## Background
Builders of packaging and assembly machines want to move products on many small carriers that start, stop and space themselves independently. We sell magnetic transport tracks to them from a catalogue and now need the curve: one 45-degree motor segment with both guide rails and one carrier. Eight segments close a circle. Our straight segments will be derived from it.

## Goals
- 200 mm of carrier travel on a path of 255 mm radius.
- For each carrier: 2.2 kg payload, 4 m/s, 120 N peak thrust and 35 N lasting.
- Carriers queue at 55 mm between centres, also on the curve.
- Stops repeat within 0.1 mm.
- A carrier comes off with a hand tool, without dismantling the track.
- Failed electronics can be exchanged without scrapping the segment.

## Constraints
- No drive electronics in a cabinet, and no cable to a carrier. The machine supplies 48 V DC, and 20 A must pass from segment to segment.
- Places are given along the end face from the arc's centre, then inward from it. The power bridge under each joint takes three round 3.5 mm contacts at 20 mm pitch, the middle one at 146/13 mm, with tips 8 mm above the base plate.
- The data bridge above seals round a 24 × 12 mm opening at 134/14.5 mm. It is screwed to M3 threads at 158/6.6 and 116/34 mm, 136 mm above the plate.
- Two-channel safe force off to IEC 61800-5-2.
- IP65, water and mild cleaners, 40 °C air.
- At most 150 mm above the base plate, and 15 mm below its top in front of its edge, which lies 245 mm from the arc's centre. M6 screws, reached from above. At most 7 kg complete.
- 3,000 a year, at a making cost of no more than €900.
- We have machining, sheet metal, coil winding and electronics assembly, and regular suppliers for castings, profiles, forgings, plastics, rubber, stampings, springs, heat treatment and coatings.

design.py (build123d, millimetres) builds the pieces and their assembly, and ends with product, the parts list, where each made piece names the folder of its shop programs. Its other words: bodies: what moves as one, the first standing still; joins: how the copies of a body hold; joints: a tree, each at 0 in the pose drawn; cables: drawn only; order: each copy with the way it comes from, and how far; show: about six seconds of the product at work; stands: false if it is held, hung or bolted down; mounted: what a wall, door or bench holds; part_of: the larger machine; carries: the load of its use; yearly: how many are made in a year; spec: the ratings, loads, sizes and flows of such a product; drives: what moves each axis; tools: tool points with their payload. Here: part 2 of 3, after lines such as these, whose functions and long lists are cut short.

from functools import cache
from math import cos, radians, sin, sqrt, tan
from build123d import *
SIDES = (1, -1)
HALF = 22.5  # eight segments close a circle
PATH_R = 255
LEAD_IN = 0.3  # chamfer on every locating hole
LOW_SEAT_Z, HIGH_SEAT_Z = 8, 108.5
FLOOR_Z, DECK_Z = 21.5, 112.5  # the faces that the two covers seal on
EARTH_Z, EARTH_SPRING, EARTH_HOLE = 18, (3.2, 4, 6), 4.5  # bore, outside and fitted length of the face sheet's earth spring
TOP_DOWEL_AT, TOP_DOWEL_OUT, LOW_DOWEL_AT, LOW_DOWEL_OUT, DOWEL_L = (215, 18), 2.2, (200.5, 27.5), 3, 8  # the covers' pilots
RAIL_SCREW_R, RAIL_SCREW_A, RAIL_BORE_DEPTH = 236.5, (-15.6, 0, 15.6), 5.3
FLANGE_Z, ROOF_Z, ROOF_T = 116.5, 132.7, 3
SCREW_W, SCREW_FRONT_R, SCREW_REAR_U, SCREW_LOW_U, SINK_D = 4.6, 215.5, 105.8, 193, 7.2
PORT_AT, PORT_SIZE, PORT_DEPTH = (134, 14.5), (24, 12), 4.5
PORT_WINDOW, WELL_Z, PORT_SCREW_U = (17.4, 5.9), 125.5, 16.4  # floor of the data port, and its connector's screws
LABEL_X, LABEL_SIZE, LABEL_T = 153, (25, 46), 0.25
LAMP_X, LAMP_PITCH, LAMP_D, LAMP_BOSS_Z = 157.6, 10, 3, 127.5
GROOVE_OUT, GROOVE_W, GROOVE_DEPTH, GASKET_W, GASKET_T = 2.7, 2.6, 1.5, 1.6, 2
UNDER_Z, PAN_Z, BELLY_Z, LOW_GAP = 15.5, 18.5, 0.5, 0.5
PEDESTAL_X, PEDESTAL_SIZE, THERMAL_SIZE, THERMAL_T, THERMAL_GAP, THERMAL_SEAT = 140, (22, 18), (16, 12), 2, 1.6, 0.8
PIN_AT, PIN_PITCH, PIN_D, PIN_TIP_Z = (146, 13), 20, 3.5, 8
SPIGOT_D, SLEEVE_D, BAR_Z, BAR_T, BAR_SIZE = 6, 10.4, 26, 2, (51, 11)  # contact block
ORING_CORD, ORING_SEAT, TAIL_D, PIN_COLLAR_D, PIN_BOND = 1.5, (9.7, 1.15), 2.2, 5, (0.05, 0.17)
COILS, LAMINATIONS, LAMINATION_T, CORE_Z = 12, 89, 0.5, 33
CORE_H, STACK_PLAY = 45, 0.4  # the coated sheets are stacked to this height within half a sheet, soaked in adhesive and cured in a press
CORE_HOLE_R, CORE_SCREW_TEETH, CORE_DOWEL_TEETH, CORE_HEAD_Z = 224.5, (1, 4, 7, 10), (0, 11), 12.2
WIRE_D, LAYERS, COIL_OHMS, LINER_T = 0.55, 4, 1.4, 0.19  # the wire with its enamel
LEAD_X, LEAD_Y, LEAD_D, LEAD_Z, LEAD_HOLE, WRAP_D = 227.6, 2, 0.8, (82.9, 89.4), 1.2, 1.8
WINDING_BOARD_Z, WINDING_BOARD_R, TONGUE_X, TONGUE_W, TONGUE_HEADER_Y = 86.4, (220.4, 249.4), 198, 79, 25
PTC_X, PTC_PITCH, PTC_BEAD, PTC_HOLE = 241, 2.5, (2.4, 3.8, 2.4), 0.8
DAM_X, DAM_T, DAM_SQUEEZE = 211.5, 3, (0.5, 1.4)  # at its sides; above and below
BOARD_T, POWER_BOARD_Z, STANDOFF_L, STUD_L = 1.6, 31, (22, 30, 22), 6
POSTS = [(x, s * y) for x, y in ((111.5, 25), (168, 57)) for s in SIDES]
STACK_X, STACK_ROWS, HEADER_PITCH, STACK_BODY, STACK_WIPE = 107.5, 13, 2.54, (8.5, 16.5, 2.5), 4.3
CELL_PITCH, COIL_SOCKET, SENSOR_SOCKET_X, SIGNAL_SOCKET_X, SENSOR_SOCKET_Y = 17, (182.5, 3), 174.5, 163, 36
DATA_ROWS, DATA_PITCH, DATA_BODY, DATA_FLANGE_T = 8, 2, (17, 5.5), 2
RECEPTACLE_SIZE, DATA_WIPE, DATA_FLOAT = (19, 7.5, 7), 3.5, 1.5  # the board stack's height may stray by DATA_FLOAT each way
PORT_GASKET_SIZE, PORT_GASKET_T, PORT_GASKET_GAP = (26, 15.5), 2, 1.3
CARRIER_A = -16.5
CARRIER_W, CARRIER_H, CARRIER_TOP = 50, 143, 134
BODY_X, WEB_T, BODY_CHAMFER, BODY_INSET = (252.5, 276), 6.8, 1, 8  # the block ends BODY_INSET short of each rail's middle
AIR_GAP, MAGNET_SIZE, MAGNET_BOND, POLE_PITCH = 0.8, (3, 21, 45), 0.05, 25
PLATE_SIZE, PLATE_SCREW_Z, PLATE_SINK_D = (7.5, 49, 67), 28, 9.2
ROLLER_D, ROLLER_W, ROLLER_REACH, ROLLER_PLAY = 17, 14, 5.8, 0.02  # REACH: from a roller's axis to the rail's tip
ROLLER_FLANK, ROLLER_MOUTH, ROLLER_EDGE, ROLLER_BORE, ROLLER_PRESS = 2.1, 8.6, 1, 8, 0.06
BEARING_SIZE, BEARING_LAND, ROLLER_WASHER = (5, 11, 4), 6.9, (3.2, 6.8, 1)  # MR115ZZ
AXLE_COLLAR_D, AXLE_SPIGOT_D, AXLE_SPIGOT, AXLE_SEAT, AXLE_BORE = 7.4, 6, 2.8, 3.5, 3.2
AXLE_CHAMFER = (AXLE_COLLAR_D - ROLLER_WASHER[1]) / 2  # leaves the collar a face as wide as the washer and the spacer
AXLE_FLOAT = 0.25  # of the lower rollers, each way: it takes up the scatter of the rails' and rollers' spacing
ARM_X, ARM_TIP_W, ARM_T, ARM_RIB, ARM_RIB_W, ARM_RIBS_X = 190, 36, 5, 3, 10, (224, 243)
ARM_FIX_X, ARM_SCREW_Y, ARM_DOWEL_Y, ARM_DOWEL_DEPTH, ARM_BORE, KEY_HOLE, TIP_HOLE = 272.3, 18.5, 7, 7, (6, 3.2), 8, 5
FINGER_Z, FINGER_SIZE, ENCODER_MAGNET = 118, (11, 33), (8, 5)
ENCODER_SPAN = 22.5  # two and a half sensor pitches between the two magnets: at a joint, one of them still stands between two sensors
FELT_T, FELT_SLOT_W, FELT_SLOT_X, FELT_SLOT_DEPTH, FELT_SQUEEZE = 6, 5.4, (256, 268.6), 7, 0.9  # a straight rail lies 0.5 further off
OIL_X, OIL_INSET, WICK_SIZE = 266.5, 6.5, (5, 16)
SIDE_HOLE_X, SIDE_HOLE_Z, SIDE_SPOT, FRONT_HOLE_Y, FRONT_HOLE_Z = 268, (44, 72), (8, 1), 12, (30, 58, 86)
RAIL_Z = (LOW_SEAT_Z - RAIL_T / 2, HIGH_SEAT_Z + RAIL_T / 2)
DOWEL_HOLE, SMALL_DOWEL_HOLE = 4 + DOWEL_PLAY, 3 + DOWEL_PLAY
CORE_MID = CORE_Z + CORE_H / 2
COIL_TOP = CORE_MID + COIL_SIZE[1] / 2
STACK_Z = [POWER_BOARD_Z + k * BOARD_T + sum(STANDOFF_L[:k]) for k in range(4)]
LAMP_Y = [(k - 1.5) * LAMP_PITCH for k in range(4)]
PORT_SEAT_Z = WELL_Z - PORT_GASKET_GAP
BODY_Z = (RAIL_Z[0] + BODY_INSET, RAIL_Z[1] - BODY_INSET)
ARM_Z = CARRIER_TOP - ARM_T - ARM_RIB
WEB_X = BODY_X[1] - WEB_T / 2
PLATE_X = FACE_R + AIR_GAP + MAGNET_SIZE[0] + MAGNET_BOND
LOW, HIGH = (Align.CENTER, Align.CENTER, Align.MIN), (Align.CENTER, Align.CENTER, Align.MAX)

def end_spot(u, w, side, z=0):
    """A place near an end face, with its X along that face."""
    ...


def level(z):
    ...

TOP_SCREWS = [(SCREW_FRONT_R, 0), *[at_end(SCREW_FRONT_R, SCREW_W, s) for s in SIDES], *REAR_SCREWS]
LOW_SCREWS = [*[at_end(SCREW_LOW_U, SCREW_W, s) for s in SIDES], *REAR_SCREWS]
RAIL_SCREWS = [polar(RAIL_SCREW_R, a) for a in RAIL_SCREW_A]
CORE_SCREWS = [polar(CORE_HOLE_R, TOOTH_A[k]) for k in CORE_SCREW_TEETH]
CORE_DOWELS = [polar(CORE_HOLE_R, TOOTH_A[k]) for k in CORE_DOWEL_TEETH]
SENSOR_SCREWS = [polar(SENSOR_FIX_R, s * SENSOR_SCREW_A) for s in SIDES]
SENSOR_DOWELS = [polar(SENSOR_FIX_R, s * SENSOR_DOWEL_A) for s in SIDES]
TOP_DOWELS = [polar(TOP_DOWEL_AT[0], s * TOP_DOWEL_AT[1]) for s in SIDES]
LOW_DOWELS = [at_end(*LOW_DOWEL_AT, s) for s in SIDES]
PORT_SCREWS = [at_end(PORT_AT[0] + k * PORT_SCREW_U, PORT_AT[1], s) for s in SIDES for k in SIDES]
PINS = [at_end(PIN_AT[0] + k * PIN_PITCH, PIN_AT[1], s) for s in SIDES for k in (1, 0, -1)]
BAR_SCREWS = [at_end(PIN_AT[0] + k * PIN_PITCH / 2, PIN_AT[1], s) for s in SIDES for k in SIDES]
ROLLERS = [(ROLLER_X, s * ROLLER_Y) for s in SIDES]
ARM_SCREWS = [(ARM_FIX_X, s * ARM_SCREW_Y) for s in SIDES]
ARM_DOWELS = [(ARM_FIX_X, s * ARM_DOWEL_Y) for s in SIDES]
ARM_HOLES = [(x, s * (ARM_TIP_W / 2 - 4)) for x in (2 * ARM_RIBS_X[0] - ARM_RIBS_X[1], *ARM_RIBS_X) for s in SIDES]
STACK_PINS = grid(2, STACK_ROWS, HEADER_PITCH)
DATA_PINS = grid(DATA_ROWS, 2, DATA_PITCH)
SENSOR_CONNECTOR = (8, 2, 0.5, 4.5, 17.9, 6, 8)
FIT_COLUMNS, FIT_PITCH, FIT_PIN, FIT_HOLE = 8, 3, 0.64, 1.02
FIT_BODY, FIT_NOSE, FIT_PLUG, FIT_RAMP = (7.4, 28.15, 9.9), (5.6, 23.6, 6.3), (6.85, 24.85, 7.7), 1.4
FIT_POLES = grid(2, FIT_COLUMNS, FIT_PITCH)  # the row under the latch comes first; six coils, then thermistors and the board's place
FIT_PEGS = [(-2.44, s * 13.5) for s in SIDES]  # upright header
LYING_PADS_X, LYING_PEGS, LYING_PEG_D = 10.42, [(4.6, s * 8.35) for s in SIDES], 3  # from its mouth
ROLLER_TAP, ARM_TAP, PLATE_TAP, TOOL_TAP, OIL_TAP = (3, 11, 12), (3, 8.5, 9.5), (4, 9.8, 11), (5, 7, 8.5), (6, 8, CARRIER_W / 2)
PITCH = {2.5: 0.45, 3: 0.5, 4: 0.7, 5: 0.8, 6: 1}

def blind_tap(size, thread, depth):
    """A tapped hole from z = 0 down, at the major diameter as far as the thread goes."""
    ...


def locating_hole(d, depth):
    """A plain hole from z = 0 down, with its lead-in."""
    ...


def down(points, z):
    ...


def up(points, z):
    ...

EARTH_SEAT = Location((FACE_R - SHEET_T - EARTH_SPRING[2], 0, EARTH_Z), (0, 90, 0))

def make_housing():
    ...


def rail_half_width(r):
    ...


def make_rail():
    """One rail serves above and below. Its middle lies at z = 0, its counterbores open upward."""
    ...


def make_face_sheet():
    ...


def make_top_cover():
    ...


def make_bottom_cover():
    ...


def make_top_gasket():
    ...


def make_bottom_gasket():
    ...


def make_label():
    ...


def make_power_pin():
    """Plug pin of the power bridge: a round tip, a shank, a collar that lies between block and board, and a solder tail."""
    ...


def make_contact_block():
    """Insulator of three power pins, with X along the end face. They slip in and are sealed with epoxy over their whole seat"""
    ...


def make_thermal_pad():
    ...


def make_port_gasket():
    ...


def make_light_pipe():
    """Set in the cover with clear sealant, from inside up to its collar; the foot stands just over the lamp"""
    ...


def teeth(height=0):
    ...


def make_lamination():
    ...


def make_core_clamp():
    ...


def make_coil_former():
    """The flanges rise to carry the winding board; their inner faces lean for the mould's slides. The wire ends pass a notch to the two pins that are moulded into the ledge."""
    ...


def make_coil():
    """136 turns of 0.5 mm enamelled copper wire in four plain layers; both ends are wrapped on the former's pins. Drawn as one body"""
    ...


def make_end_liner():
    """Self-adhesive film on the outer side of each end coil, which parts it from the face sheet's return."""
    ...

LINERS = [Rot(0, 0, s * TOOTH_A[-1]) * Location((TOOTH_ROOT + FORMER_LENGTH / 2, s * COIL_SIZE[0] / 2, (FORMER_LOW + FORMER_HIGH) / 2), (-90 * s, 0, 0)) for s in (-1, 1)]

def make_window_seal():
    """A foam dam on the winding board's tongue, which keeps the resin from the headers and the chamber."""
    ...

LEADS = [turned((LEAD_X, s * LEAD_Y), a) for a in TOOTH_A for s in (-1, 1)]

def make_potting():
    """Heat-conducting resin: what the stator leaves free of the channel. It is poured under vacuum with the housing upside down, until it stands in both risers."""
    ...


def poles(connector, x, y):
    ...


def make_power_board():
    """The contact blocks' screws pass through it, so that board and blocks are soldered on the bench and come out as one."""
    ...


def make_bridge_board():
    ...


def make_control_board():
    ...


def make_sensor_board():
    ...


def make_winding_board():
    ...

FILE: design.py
# ---------------------------------------------------------------- carrier

PLATE_POCKET = PLATE_SIZE[2] + 0.5
CARRIER_MID = sum(BODY_Z) / 2
PLATE_SCREWS_Z = [CORE_MID + s * PLATE_SCREW_Z for s in SIDES]
OIL_Z = (BODY_Z[0] + OIL_INSET, BODY_Z[1] - OIL_INSET)


def facing(point, way):
    """A hole's place on a face that looks this way."""
    return Plane(point, z_dir=way).location


def make_carrier_body():
    front, back = BODY_X
    with BuildPart() as body:
        with BuildSketch(Plane.XZ):
            with Locations((front, BODY_Z[0])):
                Rectangle(back - front, BODY_Z[1] - BODY_Z[0], align=Align.MIN)
            with Locations((back - WEB_T, CARRIER_TOP - CARRIER_H)):
                Rectangle(WEB_T, ARM_Z - CARRIER_TOP + CARRIER_H, align=Align.MIN)
            with Locations((front, CORE_MID - PLATE_POCKET / 2)):
                Rectangle(PLATE_X + PLATE_SIZE[0] - front, PLATE_POCKET, align=Align.MIN, mode=Mode.SUBTRACT)
        extrude(amount=CARRIER_W / 2, both=True)
        chamfer(body.edges().filter_by(Axis.Z).group_by(Axis.X)[-1], BODY_CHAMFER)
        rollers = down(ROLLERS, BODY_Z[1]) + up(ROLLERS, BODY_Z[0])
        with Locations(*rollers):
            add(locating_hole(AXLE_SPIGOT_D, AXLE_SEAT), mode=Mode.SUBTRACT)
        with Locations(*down(ARM_DOWELS, ARM_Z)):
            add(locating_hole(SMALL_DOWEL_HOLE, ARM_DOWEL_DEPTH), mode=Mode.SUBTRACT)
        # oil reservoirs, and the slots through which the felts draw from them
        for z, way in zip(BODY_Z, SIDES):
            with BuildSketch(level(z)):
                with Locations((sum(FELT_SLOT_X) / 2, 0)):
                    SlotOverall(FELT_SLOT_X[1] - FELT_SLOT_X[0], FELT_SLOT_W)
            extrude(amount=FELT_SLOT_DEPTH, dir=(0, 0, way), mode=Mode.SUBTRACT)
        sides = [facing((SIDE_HOLE_X, s * (CARRIER_W / 2 - SIDE_SPOT[1]), z), (0, s, 0)) for s in SIDES for z in SIDE_HOLE_Z]
        with Locations(*sides):
            Cylinder(SIDE_SPOT[0] / 2, SIDE_SPOT[1], align=LOW, mode=Mode.SUBTRACT)
        for tap, places in ((ROLLER_TAP, rollers), (ARM_TAP, down(ARM_SCREWS, ARM_Z)),
                            (PLATE_TAP, [facing((PLATE_X + PLATE_SIZE[0], 0, z), (-1, 0, 0)) for z in PLATE_SCREWS_Z]),
                            (OIL_TAP, [facing((OIL_X, s * CARRIER_W / 2, z), (0, s, 0)) for s in SIDES for z in OIL_Z]),
                            (TOOL_TAP, sides),
                            (TOOL_TAP, [facing((back, s * FRONT_HOLE_Y, z), (1, 0, 0)) for s in SIDES for z in FRONT_HOLE_Z])):
            hole = blind_tap(*tap)
            with Locations(*places):
                add(hole, mode=Mode.SUBTRACT)
    return body.part


FINGER_X = ARM_X + FINGER_SIZE[0] / 2
ENCODER_MAGNETS = [(FINGER_X, s * ENCODER_SPAN / 2) for s in SIDES]  # one with its north pole down, one with its south pole
ARM_RIBS = [*[(x, ARM_RIB_W) for x in ARM_RIBS_X], (WEB_X, WEB_T)]


@cache
def arm_plan():
    """It narrows toward the arc's centre, so that carriers can close up on the curve."""
    half = [(ARM_X, ARM_TIP_W / 2), (BODY_X[0], CARRIER_W / 2), (BODY_X[1], CARRIER_W / 2)]
    with BuildSketch() as plan:
        Polygon(*[(x, -y) for x, y in half], *half[::-1], align=None)
        chamfer(plan.vertices().group_by(Axis.X)[-1], BODY_CHAMFER)
        fillet(plan.vertices().group_by(Axis.X)[0], 4)
    return plan.sketch


def make_carrier_arm():
    under = CARRIER_TOP - ARM_T
    with BuildPart() as arm:
        with BuildSketch(level(ARM_Z)):
            for x, width in ARM_RIBS:
                with Locations((x, 0)):
                    Rectangle(width, CARRIER_W)
            add(arm_plan(), mode=Mode.INTERSECT)
        extrude(amount=ARM_RIB)
        extrude(level(under) * arm_plan(), ARM_T, dir=(0, 0, 1))
        with BuildSketch(level(FINGER_Z)):
            with Locations((FINGER_X, 0)):
                RectangleRounded(*FINGER_SIZE, 3)
        extrude(amount=under - FINGER_Z)
        with Locations(*up(ENCODER_MAGNETS, FINGER_Z)):
            add(locating_hole(ENCODER_MAGNET[0] + 0.1, ENCODER_MAGNET[1]), mode=Mode.SUBTRACT)
        with Locations(*up(ARM_DOWELS, ARM_Z)):
            add(locating_hole(SMALL_DOWEL_HOLE, ARM_T + ARM_RIB), mode=Mode.SUBTRACT)
        with Locations(*down(ROLLERS, CARRIER_TOP)):
            Hole(KEY_HOLE / 2)  # the key reaches the upper rollers' screws
        with Locations(*down(ARM_SCREWS, CARRIER_TOP)):
            CounterBoreHole(1.7, ARM_BORE[0] / 2, ARM_BORE[1])
        with Locations((FINGER_X, 0, CARRIER_TOP)):
            Hole(TIP_HOLE / 2)
        with Locations(*down(ARM_HOLES, CARRIER_TOP)):
            Hole(2)  # M4, for the user's tooling
    return arm.part


def make_magnet_plate():
    """The magnets' back iron, lying flat with their side up. Both faces are ground, as its thickness sets the air gap."""
    t, w, h = PLATE_SIZE
    with BuildPart() as plate:
        with BuildSketch():
            RectangleRounded(h, w, 2)
        extrude(amount=t)
        with Locations(*[(s * PLATE_SCREW_Z, 0, t) for s in SIDES]):
            CounterSinkHole(2.25, PLATE_SINK_D / 2, t, 90)
    return plate.part


def make_drive_magnet():
    with BuildPart() as magnet:
        Box(*MAGNET_SIZE)
        chamfer(magnet.edges().filter_by(Axis.Z), 0.3)
    return magnet.part


ROLLER_WEB = ROLLER_W - 2 * BEARING_SIZE[2]
# Half the groove as (radius, height): its root, the end of the flank that bears, and the flare that catches the rail
ROLLER_GROOVE = [*[(r, rail_half_width(PATH_R + ROLLER_REACH - r)) for r in (ROLLER_REACH - 0.3, ROLLER_REACH + ROLLER_FLANK)], (ROLLER_D / 2, ROLLER_MOUTH / 2)]


def make_roller():
    """A V-grooved tyre on two bearings, pressed in from each side against the web between them. Its middle lies at z = 0."""
    r, t, seat = ROLLER_D / 2, ROLLER_W / 2, (BEARING_SIZE[1] - ROLLER_PRESS) / 2
    half = [*ROLLER_GROOVE, (r, t - ROLLER_EDGE), (r - ROLLER_EDGE, t), (seat + LEAD_IN, t), (seat, t - LEAD_IN), (seat, ROLLER_WEB / 2), (ROLLER_BORE / 2, ROLLER_WEB / 2)]
    with BuildPart() as roller:
        with BuildSketch(Plane.XZ):
            Polygon(*half, *[(x, -z) for x, z in half[::-1]], align=None)
        revolve(axis=Axis.Z)
    return roller.part


# Collar's height, journal's length and diameter. The upper rollers' inner rings are clamped; the lower ones slide between collar and washer
FIXED_AXLE = (BODY_INSET - ROLLER_W / 2, ROLLER_W - 0.2, BEARING_SIZE[0])
FLOATING_AXLE = (BODY_INSET - ROLLER_W / 2 - AXLE_FLOAT, ROLLER_W + 2 * AXLE_FLOAT, BEARING_SIZE[0] - 0.02)


def axle(collar, journal, d):
    """A sleeve with its spigot below z = 0, a collar, and the journal for both bearings. The collar is chamfered so that it bears on the inner ring only"""
    r, spigot, top = d / 2, AXLE_SPIGOT_D / 2 - 0.01, collar + journal
    with BuildPart() as sleeve:
        with BuildSketch(Plane.XZ):
            Polygon((AXLE_BORE / 2, -AXLE_SPIGOT), (spigot - LEAD_IN, -AXLE_SPIGOT), (spigot, LEAD_IN - AXLE_SPIGOT), (spigot, 0), (AXLE_COLLAR_D / 2, 0),
                    (AXLE_COLLAR_D / 2, collar - AXLE_CHAMFER), (AXLE_COLLAR_D / 2 - AXLE_CHAMFER, collar), (r, collar), (r, top - LEAD_IN), (r - 0.1, top),
                    (AXLE_BORE / 2, top), align=None)
        revolve(axis=Axis.Z)
    return sleeve.part


def make_roller_axle():
    return axle(*FIXED_AXLE)


def make_floating_axle():
    return axle(*FLOATING_AXLE)


def make_oil_pad():
    """Felt, lying flat: x as on the carrier, y up from the block's end. Its tang plugs the slot; its notch, drawn free, wipes the rail's flanks on a neck that gives."""
    (left, right), low, top = FELT_SLOT_X, BODY_INSET - 5, BODY_INSET + 5
    nose, back = PATH_R - 2.5, PATH_R + 6
    notch = [(x, rail_half_width(x + FELT_SQUEEZE)) for x in (nose, PATH_R + 0.1)]
    with BuildPart() as pad:
        with BuildSketch():
            Polygon((left, -FELT_SLOT_DEPTH), (right, -FELT_SLOT_DEPTH), (right, 0), (back + 1, 0), (back, 1), (back, top), (nose, top),
                    *[(x, BODY_INSET + z) for x, z in notch], *[(x, BODY_INSET - z) for x, z in notch[::-1]], (nose, low), (left, low), align=None)
        extrude(amount=FELT_T)
    return pad.part


# ---------------------------------------------------------------- bought parts


def screw(d, length, head, key, socket_depth):
    """head: its outline (r, z) from the shank to the top."""
    with BuildPart() as part:
        with BuildSketch(Plane.XZ):
            Polygon((0, -length), (0.39 * d, -length), (d / 2, 0.11 * d - length), *head, (0, head[-1][1]), align=None)
        revolve(axis=Axis.Z)
        with BuildSketch(level(head[-1][1])):
            RegularPolygon(key / 2, 6, major_radius=False)
        extrude(amount=-socket_depth, mode=Mode.SUBTRACT)
    return part.part


def cap_screw(d, length, head_d, head_h, key):
    return screw(d, length, [(d / 2, 0), (head_d / 2, 0), (head_d / 2, 0.9 * head_h), (head_d / 2 - 0.1 * head_h, head_h)], key, 0.55 * head_h)


def sunk_screw(d, length, key):
    return screw(d, length, [(d / 2, -0.62 * d), (1.12 * d, 0)], key, 0.44 * d)


def make_button_screw():
    return screw(3, 8, [(1.5, 0), (2.85, 0), (2.85, 0.25), (2.6, 0.66), (2, 1.25), (1.25, 1.65)], 2, 1)


def make_port_screw():
    return screw(2.5, 6, [(1.25, 0), (2.35, 0), (2.35, 0.2), (2.15, 0.56), (1.65, 1.05), (0.95, 1.4)], 1.5, 0.8)


def make_nut():
    with BuildPart() as nut:
        with BuildSketch():
            RegularPolygon(2.75, 6, major_radius=False)
            Circle(1.5, mode=Mode.SUBTRACT)
        extrude(amount=2.4)
    return nut.part


def make_coil_pin():
    """Pointed, to find its hole in the winding board."""
    r, (low, high) = LEAD_D / 2, LEAD_Z
    with BuildPart() as pin:
        with BuildSketch(Plane.XZ):
            Polygon((0, low), (r, low), (r, high - 0.8), (0.1, high), (0, high), align=None)
        revolve(axis=Axis.Z)
    return pin.part


def make_coil_thermistor():
    """A bead that lies on the winding's head, on two leads from the winding board."""
    with BuildPart() as bead:
        with Locations((PTC_X, 0, COIL_TOP)):
            Box(*PTC_BEAD, align=LOW)
        fillet(bead.edges().filter_by(Axis.Y), 1)
        with Locations(*[(PTC_X, s * PTC_PITCH / 2, COIL_TOP + 1) for s in SIDES]):
            Cylinder(0.25, LEAD_Z[1] - COIL_TOP - 1, align=LOW)
    return bead.part


def make_oil_plug():
    return screw(6, 6, [(3, 0)], 3, 2.3)


def dowel(d, length):
    with BuildPart() as pin:
        Cylinder(d / 2, length, align=LOW)
        chamfer(pin.edges().filter_by(GeomType.CIRCLE), d / 10)
    return pin.part


def ring(bore, outside, width):
    with BuildPart() as part:
        Cylinder(outside / 2, width, align=LOW)
        if bore:
            Hole(bore / 2)
    return part.part


def make_o_ring():
    with BuildPart() as part:
        Torus((SPIGOT_D + ORING_CORD) / 2, ORING_CORD / 2)
    return part.part


def standoff(length, first=False):
    """Its stud points up and guides the next board. The first tier has a second stud, into the bottom cover."""
    with BuildPart() as post:
        with BuildSketch():
            RegularPolygon(2.75, 6, major_radius=False)
        extrude(amount=length)
        with Locations((0, 0, length)):
            Cylinder(1.5, STUD_L, align=LOW)
        chamfer(post.edges().group_by(Axis.Z)[-1], 0.5)
        Cylinder(1.5, STUD_L, align=HIGH if first else LOW, mode=Mode.ADD if first else Mode.SUBTRACT)
    return post.part


def funnel(width, depth, mouth):
    """A square contact hole from z = 0 down, with its lead-in."""
    with BuildPart() as hole:
        with BuildSketch():
            Rectangle(mouth, mouth)
        extrude(amount=(width - mouth) / 2, taper=45)
        Box(width, width, depth, align=HIGH)
    return hole.part


def stack_connector(tier):
    """Two rows at 2.54 pitch; z = 0 is the board's top. Tier 0 is the socket on the power board, 1 passes through a bridge board, 2 is the control board's header."""
    body, hole = STACK_BODY[tier], funnel(0.68, STACK_WIPE + 1.7, 1.9)
    tail = (3, BOARD_T + STANDOFF_L[0] - STACK_BODY[0] + STACK_WIPE, BOARD_T + STANDOFF_L[2] - STACK_BODY[1] + STACK_WIPE)[tier]
    with BuildPart() as part:
        Box(2 * HEADER_PITCH, STACK_ROWS * HEADER_PITCH, body, align=LOW)
        with Locations(*down(STACK_PINS, 0)):
            Box(0.64, 0.64, tail, align=HIGH)
        if tier < 2:
            with Locations(*down(STACK_PINS, body)):
                add(hole, mode=Mode.SUBTRACT)
    return part.part


def make_data_connector():
    """Socket for a data bridge, screwed into the top cover by its sealing flange; its pins reach down into the control board's receptacle."""
    top, mouth = ROOF_Z - 2, STACK_Z[3] + BOARD_T + RECEPTACLE_SIZE[2]
    with BuildPart() as part:
        with BuildSketch(level(mouth + DATA_FLOAT)):
            RectangleRounded(*DATA_BODY, 0.8)
        extrude(amount=top - mouth - DATA_FLOAT)
        chamfer(part.edges().group_by(Axis.Z)[-1], 0.5)
        with BuildSketch(level(PORT_SEAT_Z)):
            RectangleRounded(*PORT_GASKET_SIZE, 2)
            SlotCenterToCenter(2 * PORT_SCREW_U, 6)
            with Locations(*[(s * PORT_SCREW_U, 0) for s in SIDES]):
                Circle(1.45, mode=Mode.SUBTRACT)
        extrude(amount=-DATA_FLANGE_T)
        with Locations(*down(DATA_PINS, mouth + DATA_FLOAT)):
            Box(0.5, 0.5, DATA_FLOAT + DATA_WIPE, align=HIGH)
        with Locations(*down(DATA_PINS, top)):
            Box(0.9, 0.9, 4, align=HIGH, mode=Mode.SUBTRACT)
    return part.part


def make_data_receptacle():
    """Its contacts float by 1 each way in their frame; z = 0 is the board's top."""
    hole = funnel(0.54, DATA_WIPE + DATA_FLOAT + 0.3, 1.8)
    with BuildPart() as part:
        Box(*RECEPTACLE_SIZE, align=LOW)
        with Locations(*down(DATA_PINS, 0)):
            Box(0.5, 0.5, 3, align=HIGH)
        with Locations(*down(DATA_PINS, RECEPTACLE_SIZE[2])):
            add(hole, mode=Mode.SUBTRACT)
    return part.part


LYING = Pos(FIT_BODY[2], 0, FIT_BODY[0] / 2) * Rot(0, 0, 180) * Rot(0, 90, 0)  # takes an upright header to one whose mouth, at x = 0, looks along -x


def fit_shroud():
    """A Micro-Fit header without its tails, open toward +z, with the latch's ramp at -x."""
    with BuildPart() as part:
        Box(*FIT_BODY, align=LOW)
        with Locations((0, 0, FIT_BODY[2])):
            Box(FIT_NOSE[0] + 0.1, FIT_NOSE[1] + 0.1, FIT_NOSE[2], align=HIGH, mode=Mode.SUBTRACT)
        with Locations(*down(FIT_POLES, 0)):
            Box(FIT_PIN, FIT_PIN, FIT_BODY[2] - 1.5, align=LOW)
        with BuildSketch(Plane.XZ):
            with Locations((-FIT_BODY[0] / 2, FIT_BODY[2])):
                Polygon((0, 0), (-FIT_RAMP, -2.5), (0, -2.5), align=None)
        extrude(amount=0.7, both=True)
    return part.part


def make_coil_socket():
    """Upright header of a bridge board; z = 0 is the board's top."""
    with BuildPart() as part:
        add(fit_shroud())
        with Locations(*down(FIT_POLES + FIT_PEGS, 0)):
            Box(FIT_PIN, FIT_PIN, 3, align=HIGH)
    return part.part


def make_winding_socket():
    """Lying header of the winding board; z = 0 is the board's face."""
    far, height = LYING_PADS_X + FIT_PITCH / 2, (FIT_BODY[0] + FIT_PITCH + FIT_PIN) / 2
    with BuildPart() as part:
        add(LYING * fit_shroud())
        with Locations(*[(LYING_PADS_X - x, y) for x, y in FIT_POLES]):
            Box(FIT_PIN, FIT_PIN, 3, align=HIGH)
        with Locations(*[(far + FIT_PIN / 2, y, height) for _, y in FIT_POLES[:FIT_COLUMNS]]):
            Box(FIT_PIN, FIT_PIN, height, align=(Align.MAX, Align.CENTER, Align.MAX))
            Box(far + FIT_PIN / 2 - FIT_BODY[2], FIT_PIN, FIT_PIN, align=(Align.MAX, Align.CENTER, Align.MAX))
        with Locations(*LYING_PEGS):
            Cylinder(LYING_PEG_D / 2 - 0.05, 3, align=HIGH)
    return part.part


def make_coil_plug():
    """The keyed crimp housing at each end of a coil harness, with its latch, as it sits in an upright header."""
    mouth, top = FIT_BODY[2], FIT_BODY[2] + FIT_PLUG[2]
    with BuildPart() as part:
        with Locations((0, 0, mouth)):
            Box(*FIT_NOSE, align=HIGH)
            Box(*FIT_PLUG, align=LOW)
        with Locations(*down(FIT_POLES, 0)):
            Box(FIT_PIN - 0.02, FIT_PIN - 0.02, mouth - 1, align=LOW, mode=Mode.SUBTRACT)
        with Locations(*down(FIT_POLES, top)):
            Hole(1, 4)
        with BuildSketch(Plane.XZ):
            with Locations((-FIT_BODY[0] / 2 - FIT_RAMP - 0.1, mouth)):
                Polygon((0, 2), (2, 2), (2, 3), (0, 3), (0, 7), (-0.9, 7), (-0.9, -3.5), (0, -3.5), align=None)
        extrude(amount=1.7, both=True)
    return part.part


def socket(connector):
    """A shrouded header with a key slot; z = 0 is the board's top."""
    _, _, pin, depth, width, height, _ = connector
    with BuildPart() as part:
        Box(depth, width, height, align=LOW)
        with Locations((0, 0, height / 4)):
            Box(depth - 1.4, width - 1.4, height, align=LOW, mode=Mode.SUBTRACT)
        with Locations((-depth / 2, 0, height / 2)):
            Box(2, width / 3, height, align=LOW, mode=Mode.SUBTRACT)
        with Locations(*down(poles(connector, 0, 0), -3.4)):
            Box(pin, pin, 3.4 + 0.8 * height, align=LOW)
    return part.part


def plug(connector):
    """The crimp housing that mates with it, with its key."""
    _, pitch, pin, depth, width, height, mated = connector
    with BuildPart() as part:
        with Locations((0, 0, height / 4)):
            Box(depth - 1.4, width - 1.4, 0.75 * height, align=LOW)
        with Locations((0, 0, height)):
            Box(depth, width, mated - height, align=LOW)
        with Locations((0.5 - depth / 2, 0, height)):
            Box(1, width / 3 - 0.2, height / 2 - 0.2, align=HIGH)
        with Locations(*down(poles(connector, 0, 0), 0)):
            Box(pin, pin, 0.82 * height, align=LOW, mode=Mode.SUBTRACT)
        with Locations(*down(poles(connector, 0, 0), mated)):
            Hole(0.3 * pitch, (mated - height) / 2)
    return part.part


# ---------------------------------------------------------------- assembly

BASE_Z = CARRIER_H - CARRIER_TOP  # top of the machine's base plate; the carrier hangs past its edge
TURN = Pos(0, 0, BASE_Z) * Rot(0, 0, 180)  # the arc looks toward -x
CARRIER = TURN * Rot(0, 0, CARRIER_A)
FLIP = Rot(180, 0, 0)
ENDS = [CARRIER * Pos(0, 0, BODY_Z[1]), CARRIER * Pos(0, 0, BODY_Z[0]) * FLIP]  # upper and lower end of the carrier's block
AXLES = [end * Pos(*p) for end in ENDS for p in ROLLERS]
WHEELS = [p * Pos(0, 0, BODY_INSET) for p in AXLES]
BEARINGS = [p * Pos(0, 0, z) for p in WHEELS for z in (-ROLLER_W / 2, ROLLER_WEB / 2)]
WASHERS = [p * Pos(0, 0, BODY_INSET + ROLLER_W / 2 + AXLE_FLOAT * (k > 1)) for k, p in enumerate(AXLES)]
PLATE = CARRIER * Pos(PLATE_X + PLATE_SIZE[0], 0, CORE_MID) * Rot(0, -90, 0)
TOPS = [z + BOARD_T for z in STACK_Z]
SENSOR_TOP = HIGH_SEAT_Z + BOARD_T
COIL_SOCKETS = down([COIL_SOCKET], TOPS[1]) + down([COIL_SOCKET], TOPS[2])
WINDING_SOCKETS = up([(TONGUE_X, TONGUE_HEADER_Y)], WINDING_BOARD_Z) + down([(TONGUE_X, -TONGUE_HEADER_Y)], WINDING_BOARD_Z + BOARD_T)
COIL_PLUGS = [p for board, tongue in zip(COIL_SOCKETS, WINDING_SOCKETS) for p in (board, tongue * LYING)]
SENSOR_PLUGS = [(SENSOR_SOCKET_X, SENSOR_SOCKET_Y, SENSOR_TOP), (SIGNAL_SOCKET_X, SENSOR_SOCKET_Y, TOPS[3])]
SINK = SINK_D / 2 - 1.12 * 3  # how far the covers' screw heads lie under the surface

if __name__ == "__main__":
    rail, lamination, former, coil, pin = make_rail(), make_lamination(), make_coil_former(), make_coil(), make_power_pin()
    coil_pin, thermistor, liner = make_coil_pin(), make_coil_thermistor(), make_end_liner()
    block, o_ring, bridge, pipe, nut = make_contact_block(), make_o_ring(), make_bridge_board(), make_light_pipe(), make_nut()
    base_standoff, middle_standoff, top_standoff = (standoff(length, k == 0) for k, length in enumerate(STANDOFF_L))
    through, data, receptacle, port_gasket, port_screw = stack_connector(1), make_data_connector(), make_data_receptacle(), make_port_gasket(), make_port_screw()
    coil_socket, winding_socket, coil_plug = make_coil_socket(), make_winding_socket(), make_coil_plug()
    sensor_socket, sensor_plug = socket(SENSOR_CONNECTOR), plug(SENSOR_CONNECTOR)
    cover_screw, button, core_screw, rail_screw = sunk_screw(3, 12, 2), make_button_screw(), cap_screw(4, 70, 7, 4, 3), cap_screw(6, 12, 10, 4, 4)
    top_screw, plate_screw, arm_screw, roller_screw = sunk_screw(3, 10, 2), sunk_screw(4, 16, 2.5), cap_screw(3, 12, 5.5, 3, 2.5), cap_screw(3, 25, 5.5, 3, 2.5)
    core_dowel, small_dowel, arm_dowel, oil_plug = dowel(4, 40), dowel(3, DOWEL_L), dowel(3, 12), make_oil_plug()
    roller, fixed_axle, floating_axle, pad, washer = make_roller(), make_roller_axle(), make_floating_axle(), make_oil_pad(), ring(*ROLLER_WASHER)
    magnet, encoder_magnet, wick = make_drive_magnet(), ring(0, *ENCODER_MAGNET), ring(0, *WICK_SIZE)
    inner_ring, outer_ring = ring(BEARING_SIZE[0], BEARING_LAND, BEARING_SIZE[2]), ring(BEARING_LAND + 0.1, *BEARING_SIZE[1:])
    spacer = ring(BEARING_SIZE[0] + 0.1, ROLLER_WASHER[1], ROLLER_WEB)
    assembly = Compound(children=[
        TURN * make_housing(),  # Housing-1
        TURN * make_top_cover(),  # Top cover-1
        TURN * make_bottom_cover(),  # Bottom cover-1
        TURN * make_face_sheet(),  # Face sheet-1
        TURN * EARTH_SEAT * ring(*EARTH_SPRING),  # Earth spring-1
        TURN * Pos(0, 0, RAIL_Z[1]) * rail,  # Rail-1
        TURN * Pos(0, 0, RAIL_Z[0]) * FLIP * rail,  # Rail-2
        *[TURN * p * rail_screw for p in down(RAIL_SCREWS, FLANGE_Z - RAIL_BORE_DEPTH) + up(RAIL_SCREWS, RAIL_BORE_DEPTH)],  # Rail screw
        TURN * Pos(0, 0, DECK_Z + GROOVE_DEPTH - GASKET_T) * make_top_gasket(),  # Top gasket-1
        TURN * Pos(0, 0, FLOOR_Z - GROOVE_DEPTH) * make_bottom_gasket(),  # Bottom gasket-1
        *[TURN * p * top_screw for p in down(TOP_SCREWS, FLANGE_Z - SINK)],  # Top cover screw
        *[TURN * p * cover_screw for p in up(LOW_SCREWS, UNDER_Z + SINK)],  # Bottom cover screw

        *[TURN * p * small_dowel for p in up(TOP_DOWELS, DECK_Z + TOP_DOWEL_OUT) + down(LOW_DOWELS, FLOOR_Z - LOW_DOWEL_OUT)],  # Cover dowel
        TURN * Pos(LABEL_X, 0, ROOF_Z) * make_label(),  # Label-1
        *[TURN * Pos(LAMP_X, y) * pipe for y in LAMP_Y],  # Light pipe
        *[TURN * Pos(0, 0, CORE_Z + k * (CORE_H - LAMINATION_T) / (LAMINATIONS - 1)) * lamination for k in range(LAMINATIONS)],  # Lamination
        TURN * Pos(0, 0, CORE_Z + CORE_H) * make_core_clamp(),  # Core clamp-1
        *[TURN * p * core_screw for p in up(CORE_SCREWS, CORE_HEAD_Z)],  # Core screw
        *[TURN * p * core_dowel for p in down(CORE_DOWELS, LOW_SEAT_Z + 1)],  # Core dowel
        *[TURN * p * former for p in teeth()],  # Coil former
        *[TURN * p * coil for p in teeth()],  # Coil
        *[TURN * Pos(*p) * coil_pin for p in LEADS],  # Coil pin
        *[TURN * p * thermistor for p in teeth()],  # Coil thermistor
        *[TURN * p * liner for p in LINERS],  # End liner
        TURN * Pos(0, 0, WINDING_BOARD_Z) * make_winding_board(),  # Winding board-1
        *[TURN * p * winding_socket for p in WINDING_SOCKETS],  # Winding socket
        TURN * Plane.YZ.offset(DAM_X).location * make_window_seal(),  # Window seal-1
        TURN * make_potting(),  # Potting-1
        *[TURN * end_spot(*PIN_AT, s) * block for s in SIDES],  # Contact block
        *[TURN * Pos(*p) * pin for p in PINS],  # Power pin
        *[TURN * p * o_ring for p in down(PINS, PAN_Z - ORING_SEAT[1] / 2)],  # Pin seal
        *[TURN * p * button for p in down(BAR_SCREWS, BAR_Z + BAR_T)],  # Block screw
        TURN * Pos(PEDESTAL_X, 0, POWER_BOARD_Z - THERMAL_GAP) * make_thermal_pad(),  # Thermal pad-1
        TURN * Pos(0, 0, STACK_Z[0]) * make_power_board(),  # Power board-1
        *[TURN * Pos(0, 0, z) * bridge for z in STACK_Z[1:3]],  # Bridge board
        TURN * Pos(0, 0, STACK_Z[3]) * make_control_board(),  # Control board-1
        *[TURN * p * base_standoff for p in down(POSTS, TOPS[0])],  # Base standoff
        *[TURN * p * middle_standoff for p in down(POSTS, TOPS[1])],  # Standoff
        *[TURN * p * top_standoff for p in down(POSTS, TOPS[2])],  # Top standoff
        *[TURN * p * nut for p in down(POSTS, TOPS[3])],  # Board nut
        *[TURN * p * button for p in down(SENSOR_SCREWS, SENSOR_TOP)],  # Board screw
        TURN * Pos(STACK_X, 0, TOPS[0]) * stack_connector(0),  # Stack socket-1
        *[TURN * Pos(STACK_X, 0, z) * through for z in TOPS[1:3]],  # Stack connector
        TURN * Pos(STACK_X, 0, TOPS[3]) * stack_connector(2),  # Stack header-1
        *[TURN * p * coil_socket for p in COIL_SOCKETS],  # Coil socket
        *[TURN * p * coil_plug for p in COIL_PLUGS],  # Coil plug
        *[TURN * end_spot(*PORT_AT, s, TOPS[3]) * receptacle for s in SIDES],  # Data receptacle
        *[TURN * end_spot(*PORT_AT, s) * data for s in SIDES],  # Data connector
        *[TURN * end_spot(*PORT_AT, s, PORT_SEAT_Z) * port_gasket for s in SIDES],  # Port gasket
        *[TURN * p * port_screw for p in up(PORT_SCREWS, PORT_SEAT_Z - DATA_FLANGE_T)],  # Port screw
        TURN * Pos(0, 0, HIGH_SEAT_Z) * make_sensor_board(),  # Sensor board-1
        *[TURN * p * small_dowel for p in down(SENSOR_DOWELS, HIGH_SEAT_Z - 5.5)],  # Sensor dowel
        *[TURN * Pos(*p) * sensor_socket for p in SENSOR_PLUGS],  # Sensor socket
        *[TURN * Pos(*p) * sensor_plug for p in SENSOR_PLUGS],  # Sensor plug
        CARRIER * make_carrier_body(),  # Carrier body-1
        CARRIER * make_carrier_arm(),  # Carrier arm-1
        *[CARRIER * p * arm_screw for p in down(ARM_SCREWS, CARRIER_TOP - ARM_BORE[1])],  # Arm screw
        *[CARRIER * p * arm_dowel for p in down(ARM_DOWELS, ARM_Z - 6)],  # Arm dowel
        *[CARRIER * p * encoder_magnet for p in down(ENCODER_MAGNETS, FINGER_Z)],  # Encoder magnet
        PLATE * make_magnet_plate(),  # Magnet plate-1
        *[PLATE * Pos(s * PLATE_SCREW_Z, 0, PLATE_SIZE[0] - 0.12) * plate_screw for s in SIDES],  # Plate screw
        *[CARRIER * Pos(PLATE_X - MAGNET_BOND - MAGNET_SIZE[0] / 2, s * POLE_PITCH / 2, CORE_MID) * magnet for s in SIDES],  # Drive magnet
        *[p * fixed_axle for p in AXLES[:2]],  # Roller axle
        *[p * floating_axle for p in AXLES[2:]],  # Floating axle
        *[p * inner_ring for p in BEARINGS],  # Bearing inner ring
        *[p * outer_ring for p in BEARINGS],  # Bearing outer ring
        *[p * Pos(0, 0, -ROLLER_WEB / 2) * spacer for p in WHEELS],  # Bearing spacer
        *[p * roller for p in WHEELS],  # Roller
        *[p * washer for p in WASHERS],  # Roller washer
        *[p * Pos(0, 0, ROLLER_WASHER[2]) * roller_screw for p in WASHERS],  # Roller screw
        *[end * Pos(0, FELT_T / 2) * Rot(90, 0, 0) * pad for end in ENDS],  # Oil pad
        *[CARRIER * facing((OIL_X, s * FELT_T / 2, z), (0, s, 0)) * wick for s in SIDES for z in OIL_Z],  # Oil wick
        *[CARRIER * facing((OIL_X, s * CARRIER_W / 2, z), (0, s, 0)) * oil_plug for s in SIDES for z in OIL_Z],  # Oil plug
    ])


def spot(x, y, z, frame=TURN):
    """A point in the product's frame."""
    return [round(v, 3) for v in (frame * Pos(x, y, z)).position]


def toward(x, y, z, frame=TURN):
    """A direction in the product's frame."""
    return [round(v, 4) for v in (frame * Pos(x, y, z)).position - frame.position]


def names(piece, *numbers):
    """Copies 1 to n, or first to last."""
    return [f"{piece}-{k}" for k in range(numbers[0] if len(numbers) > 1 else 1, numbers[-1] + 1)]


def made(folder, material, finish, **more):
    return {"folder": folder, "material": material, "finish": finish, **more}


def bought(name, finish, material, grams, **more):
    return {"bought": name, "finish": finish, "material": material, "grams": grams, **more}


def thread(male, d, z0, z1):
    return {"male": male, "d": d, "pitch": PITCH[d], "from": [0, 0, z0], "to": [0, 0, z1]}


def put(copies, way=None, travel=30, **more):
    return {"put": [copies] if isinstance(copies, str) else copies, **({"from": way, "travel": travel} if way else {}), **more}


def lead(d, finish, *points):
    return {"d": d, "finish": finish, "through": [["segment", spot(*p), toward(*way)] for p, way in points]}


UP, DOWN = [0, 0, 1], [0, 0, -1]
OUTWARD, INWARD = toward(1, 0, 0, CARRIER), toward(-1, 0, 0, CARRIER)


def harness_wire(upper, k):
    """Pole k of one of the two like coil harnesses, from the tongue to a bridge board. Its loop is the slack for plugging either end."""
    (row, column), back = FIT_POLES[k], FIT_BODY[2] + FIT_PLUG[2]
    x1, y1, z1 = (COIL_PLUGS[2 * upper] * Pos(row, column, back)).position
    x0, y0, z0 = (COIL_PLUGS[2 * upper + 1] * Pos(row, -column, back)).position
    bend, middle = 6.5 + row, (y0 + y1) / 2
    if upper:
        x = x1 - 2 * bend
        loop = [((x + bend, y0 + 2, z0), (-1, 0.3, 0)), ((x, middle - 4, z0 + bend), (0, 1, 1)), ((x, y1 - 6, z1), (0, 1, 1)), ((x + bend, y1 - 1, z1 + bend), (1, 0.3, 0))]
    else:
        x, r = x1 - 14, max(6, (y0 - y1) / 2)
        z = z1 + bend
        loop = [((x0 - 7, y0, z + 0.4), (-1, 0, -0.2)), ((x, middle + r, z), (-1, 0, 0)), ((x - r, middle, z), (0, -1, 0)), ((x, middle - r, z), (1, 0, 0)), ((x1 - bend, y1, z), (1, 0, 0))]
    finish = "white plastic" if k % FIT_COLUMNS >= COILS // 2 else "#c0281e plastic" if row < 0 else "#2050b0 plastic"
    return lead(1.4, finish, ((x0, y0, z0), (-1, 0, 0)), *loop, ((x1, y1, z1), DOWN))


def sensor_lead(y):
    (x0, _, z0), (x1, _, z1), h = *SENSOR_PLUGS, SENSOR_CONNECTOR[-1]
    return lead(1, "grey plastic", ((x0, y, z0 + h), UP), ((x0, y, z1 + h), UP), (((x0 + x1) / 2, y, z1 + h + (x0 - x1) / 2), (-1, 0, 0)), ((x1, y, z1 + h), DOWN))


def stroke(angle, seconds):
    """The carrier goes to this angle, and its rollers roll along the rails' flanks."""
    ratio = (PATH_R - ROLLER_FLANK / 2) / (ROLLER_REACH + ROLLER_FLANK / 2)
    return {"move": {"travel": angle, **{f"roller {k}": round(angle * ratio) for k in range(1, 5)}}, "seconds": seconds}


def bearing(k):
    return [f"Bearing outer ring-{k}", f"Bearing inner ring-{k}"]


def twice(copies):
    return [copy for copy in copies for _ in SIDES]


def pairs(ones, others, how):
    return [[a, b, how] for a, b in zip(ones, [others] * len(ones) if isinstance(others, str) else others)]


BLACK, BLACK_PAINT, NYLON = "#1d1d1e anodised aluminium", "#1d1d1e paint", "white plastic"

product = {
    "name": "Curved 45 degree long-stator segment with rails and one carrier",
    "yearly": 3000,
    "part_of": "multi-carrier transport track",
    "pieces": {
        "Housing": made("housing", "aluminium 6063-T6", BLACK),
        "Top cover": made("top_cover", "aluminium A380", BLACK_PAINT),
        "Bottom cover": made("bottom_cover", "aluminium A380", BLACK_PAINT),
        "Face sheet": made("face_sheet", "stainless steel 316", "stainless steel", flexible=True),
        "Rail": made("rail", "alloy steel 42CrMo4", "blackened steel"),
        "Top gasket": made("top_gasket", "rubber EPDM", "black rubber"),
        "Bottom gasket": made("bottom_gasket", "rubber EPDM", "black rubber"),
        "Port gasket": made("port_gasket", "foam", "black rubber"),  # closed-cell EPDM
        "Label": made("label", "PET", "#3c4a5e plastic"),
        "Light pipe": made("light_pipe", "PC", "clear"),
        "Lamination": made("lamination", "electrical steel M400-50A", "phosphated steel"),
        "Core clamp": made("core_clamp", "mild steel S235", "zinc steel"),
        "Coil former": made("coil_former", "PBT-GF30 V0", "#d9d2bd plastic"),
        "End liner": made("end_liner", "PET", "white plastic"),
        "Window seal": made("window_seal", "foam", "black rubber"),  # closed-cell silicone
        "Contact block": made("contact_block", "PBT-GF30 V0", "black plastic"),
        "Power pin": made("power_pin", "brass C260", "silver"),
        "Thermal pad": made("thermal_pad", "silicone", "#7fa6c9 rubber"),  # a ceramic-filled grade
        "Power board": made("power_board", "FR4", "green"),
        "Bridge board": made("bridge_board", "FR4", "green"),
        "Control board": made("control_board", "FR4", "green"),
        "Sensor board": made("sensor_board", "FR4", "green"),
        "Winding board": made("winding_board", "FR4", "green"),
        "Carrier body": made("carrier_body", "aluminium 6061-T6", "aluminium"),
        "Carrier arm": made("carrier_arm", "aluminium 6061-T6", "aluminium"),
        "Magnet plate": made("magnet_plate", "mild steel S235", "nickel"),
        "Roller": made("roller", "acetal (POM)", "#c9cacc plastic"),
        "Roller axle": made("roller_axle", "stainless steel 303", "stainless steel"),
        "Floating axle": made("floating_axle", "stainless steel 303", "stainless steel"),
        "Oil pad": made("oil_pad", "felt", "#d8d2c0 felt"),
        "Coil": bought(f"enamelled copper wire 0.5 mm, 136 turns, {COIL_OHMS} ohm", "copper", "copper", 29),
        "Coil pin": bought("tinned bronze terminal pin 0.8 x 6.5", "tin", "phosphor bronze", 0.03),
        "Coil thermistor": bought("PTC limit thermistor 120 C to DIN 44081, radial bead", "#2050b0 plastic", "ceramic", 0.1),
        "Earth spring": bought("stainless compression spring 0.4 x 4, free length 9", "stainless steel", "stainless steel", 0.1),
        "Potting": bought("heat-conducting epoxy potting resin", "#3a3430 plastic", "epoxy", 230),
        "Drive magnet": bought("NdFeB block magnet N50M 45 x 21 x 3, ground to 0.05", "nickel", "steel", 21),
        "Encoder magnet": {"bought": "MAGNET 8x5"},
        "Bearing inner ring": bought("ball bearing MR115ZZ 5 x 11 x 4", "steel", "steel", 0.5),
        "Bearing outer ring": bought("ball bearing MR115ZZ 5 x 11 x 4", "steel", "steel", 1),
        "Bearing spacer": bought("ground spacer sleeve 5.1 x 6.8 x 6", "steel", "steel", 0.7),
        "Pin seal": {"bought": "ORING 6x1.5"},
        "Rail screw": bought("DIN 7984 low head cap screw M6x12", "blackened steel", "steel", 4, threads=[thread(True, 6, 0, -12)]),
        "Top cover screw": {"bought": "ISO10642 M3x10", "finish": "#555557 paint"},
        "Bottom cover screw": {"bought": "ISO10642 M3x12", "finish": "#555557 paint"},
        "Core screw": {"bought": "ISO4762 M4x70"},
        "Core dowel": {"bought": "ISO2338 4x40"},
        "Sensor dowel": {"bought": "ISO2338 3x8"},
        "Cover dowel": {"bought": "ISO2338 3x8"},
        "Port screw": {"bought": "ISO7380 M2.5x6"},
        "Board nut": {"bought": "ISO4032 M3"},
        "Block screw": {"bought": "ISO7380 M3x8"},
        "Board screw": {"bought": "ISO7380 M3x8"},
        # The screws of carrier and rails go in with thread-locker
        "Arm screw": {"bought": "ISO4762 M3x12"},
        "Arm dowel": {"bought": "ISO2338 3x12"},
        "Plate screw": {"bought": "ISO10642 M4x16"},
        "Roller washer": bought("hardened spacer washer 3.2 x 6.8 x 1", "zinc steel", "steel", 0.2),
        "Roller screw": {"bought": "ISO4762 M3x25"},
        "Oil wick": bought("wool felt cord 5 x 16, soaked in oil", "#d8d2c0 felt", "felt", 0.3),  # holds the lubricating oil in its reservoir and feeds it to the pad
        "Oil plug": {"bought": "ISO4026 M6x6", "finish": "blackened steel"},  # with a nylon patch that seals and locks it
        **{name: bought(f"hexagon standoff M3 x {length}, male-{'male' if first else 'female'}", "brass", "brass", round(0.21 * length, 1),
                        threads=[thread(True, 3, length, length + STUD_L), thread(first, 3, 0, -STUD_L if first else STUD_L)])
           for name, length, first in zip(("Base standoff", "Standoff", "Top standoff"), STANDOFF_L, (True, False, False))},
        "Stack socket": bought("socket strip 2 x 13, 2.54 mm, 5 A a pole", "black plastic", "PBT", 3),
        "Stack connector": bought("stack-through socket strip 2 x 13, 2.54 mm, 5 A a pole", "black plastic", "PBT", 7),
        "Stack header": bought("long pin header 2 x 13, 2.54 mm", "black plastic", "PBT", 2),
        "Data connector": bought("sealed flanged panel socket 2 x 8, 2 mm, gold contacts, with long tails", "black plastic", "PBT", 4),
        "Data receptacle": bought("floating board-to-board receptacle 2 x 8, 2 mm, 1 mm of float each way", "black plastic", "PBT", 1.5),
        "Coil socket": bought("Molex Micro-Fit 3.0 upright header 43045-1612, 2 x 8 poles, 10.5 A", "black plastic", "PA66", 2.5),
        "Winding socket": bought("Molex Micro-Fit 3.0 right-angle header 43045-1600, 2 x 8 poles, 10.5 A", "black plastic", "PA66", 3),
        "Coil plug": bought("Molex Micro-Fit 3.0 plug 43025-1600, 2 x 8 poles, 10.5 A", "black plastic", "PA66", 3),
        "Sensor socket": bought("JST PH header, 8 poles", NYLON, "PA66", 0.5),
        "Sensor plug": bought("JST PH plug, 8 poles", NYLON, "PA66", 0.5),
    },
    "bodies": {
        "segment": ["Housing-1"],
        "carrier": ["Carrier body-1", "Carrier arm-1", "Magnet plate-1", *names("Bearing inner ring", 8),
                    *[c for piece in ("Arm screw", "Arm dowel", "Plate screw", "Drive magnet", "Encoder magnet", "Oil pad", "Roller axle", "Floating axle") for c in names(piece, 2)],
                    *[c for piece in ("Bearing spacer", "Roller washer", "Roller screw", "Oil wick", "Oil plug") for c in names(piece, 4)]],
        **{f"roller {k}": [f"Roller-{k}", *names("Bearing outer ring", 2 * k - 1, 2 * k)] for k in range(1, 5)},
    },
    "joins": [
        *pairs(names("Lamination", 2, LAMINATIONS), names("Lamination", LAMINATIONS - 1), "glue"),
        *pairs(names("Coil", COILS), names("Coil former", COILS), "linked"),
        *pairs(names("Coil pin", 2 * COILS), twice(names("Coil former", COILS)), "overmould"),
        *pairs(names("Coil pin", 2 * COILS), twice(names("Coil", COILS)), "solder"),
        *pairs([*names("Coil pin", 2 * COILS), *names("Coil thermistor", COILS), *names("Winding socket", 2)], "Winding board-1", "solder"),
        *pairs(names("End liner", 2), ["Coil-1", f"Coil-{COILS}"], "glue"),
        *pairs(["Housing-1", "Face sheet-1", "Winding board-1", "Window seal-1", *names("Coil former", COILS)], "Potting-1", "glue"),
        ["Face sheet-1", "Housing-1", "glue"],
        ["Label-1", "Top cover-1", "glue"],
        *pairs(names("Core dowel", 2) + names("Sensor dowel", 2) + names("Cover dowel", 4), "Housing-1", "glue"),
        *pairs(names("Light pipe", 4), "Top cover-1", "glue"),
        *pairs(names("Power pin", 6), 3 * ["Contact block-1"] + 3 * ["Contact block-2"], "glue"),
        *pairs([*names("Power pin", 6), "Stack socket-1"], "Power board-1", "solder"),
        *pairs(["Stack connector-1", "Coil socket-1"], "Bridge board-1", "solder"),
        *pairs(["Stack connector-2", "Coil socket-2"], "Bridge board-2", "solder"),
        *pairs(["Stack header-1", "Sensor socket-2", *names("Data receptacle", 2)], "Control board-1", "solder"),
        ["Sensor socket-1", "Sensor board-1", "solder"],
        # The plugs are held by their own latches and contact springs
        *pairs(names("Coil plug", 4), ["Coil socket-1", "Winding socket-1", "Coil socket-2", "Winding socket-2"], "press"),
        *pairs(names("Sensor plug", 2), names("Sensor socket", 2), "press"),
        *pairs(names("Drive magnet", 2), "Magnet plate-1", "glue"),
        *pairs(names("Encoder magnet", 2), "Carrier arm-1", "glue"),
        *pairs(names("Arm dowel", 2), "Carrier body-1", "glue"),
        *pairs(names("Oil pad", 2), "Carrier body-1", "press"),
        *pairs(names("Bearing outer ring", 8), twice(names("Roller", 4)), "press"),
    ],
    "joints": [
        # At each end of its range the carrier is half on the next segment.
        # It has no pin: four V rollers run on the two rails, and the magnets' pull of up to 380 N (285 N over a joint) keeps them there
        {"name": "travel", "type": "hinge", "on": "segment", "moves": "carrier", "at": spot(0, 0, CORE_MID), "axis": UP, "range": [-HALF - CARRIER_A, HALF - CARRIER_A]},
        *[{"name": f"roller {k + 1}", "type": "hinge", "on": "carrier", "moves": f"roller {k + 1}", "at": spot(0, 0, 0, wheel), "axis": UP} for k, wheel in enumerate(WHEELS)],
    ],
    # Direct drive on the 255 mm path: 120 N or more at 10.4 A (110 N in the last 5 mm before a joint), 35 N lasting at 3 A. A coil induces 40 V at 4 m/s, so above 3 m/s only braking has the peak force.
    "drives": [{"joint": "travel", "by": ["Coil-2", "Drive magnet-1"], "rated": 9, "peak": 30.6, "speed": 900, "brake": False}],
    # The tool point lies on the front face, level with the magnets. As in any track of this kind, the controller limits thrust by where the load's centre lies.
    # Thrust at which all rollers stay seated on the curve with 2.2 kg and the least pull, at rest and at 2, 3 and 4 m/s:
    #   at the tool point: 120, 120, 115 and 40 N; with up to 1 kg, all of the drive's 120 N at every speed
    #   20 in front of it: 115, 90 and 60 N, and no faster than 3 m/s
    #   on the arm, over the rail: 35 and 15 N; past that the lower rollers meet their stops, and hold 100, 80 and 50 N, no faster than 3 m/s
    "tools": [{"on": "Carrier body-1", "at": spot(BODY_X[1], 0, CORE_MID, CARRIER), "payload_kg": 2.2}],
    # 48 V, 20 A: power bridge - power pins (plus, minus, earth) - power board, straight through to the other end
    # Earth: power board - two posts of the bottom cover - the covers' screws, in bare seats and threads - housing and top cover; housing - earth spring, in a bare seat - face sheet
    # 48 V, 15 A fused: power board - stack connector - both bridge boards, each with 169 uF of its own; one H-bridge and shunt for each coil, 10.4 A peak - one 16-core harness for each board - winding board
    # 12 V and 3.3 V, 1 A each: two converters on each bridge board - its gate drivers, and its current controller
    # 12 V, 1 A: converter on the power board - stack connector - control board's 3.3 V, 2 A converter - processor, transceivers, and by the 8-core lead the Hall sensors
    # Position: two encoder magnets - 16 Hall sensors - multiplexer - 8-core lead - control board
    # Winding heat: a thermistor on every coil, six in a chain - harness - bridge board, where a hot or open chain blocks the gate drivers; the controller also sums each coil's current squared
    # Place in the stack: the winding board grounds one pole of the upper harness, so each bridge board knows its select line and its six coils
    # Safe force off, two channels of 24 V: data connectors - optocouplers - stack connector, each between grounded poles; one blocks every gate driver, the other shuts their supply down.
    # The processors only listen to both channels and to what they switch, through 94k or more, and so can't hold either high
    "cables": [*[harness_wire(upper, k) for upper in (0, 1) for k in range(len(FIT_POLES))], *[sensor_lead(y) for _, y in poles(SENSOR_CONNECTOR, 0, SENSOR_SOCKET_Y)]],
    "order": [
        *[{"group": f"coil {k}", "steps": [put(f"Coil former-{k}"), put(names("Coil pin", 2 * k - 1, 2 * k), UP, 5), put(f"Coil-{k}", in_place="wound")]} for k in range(1, COILS + 1)],
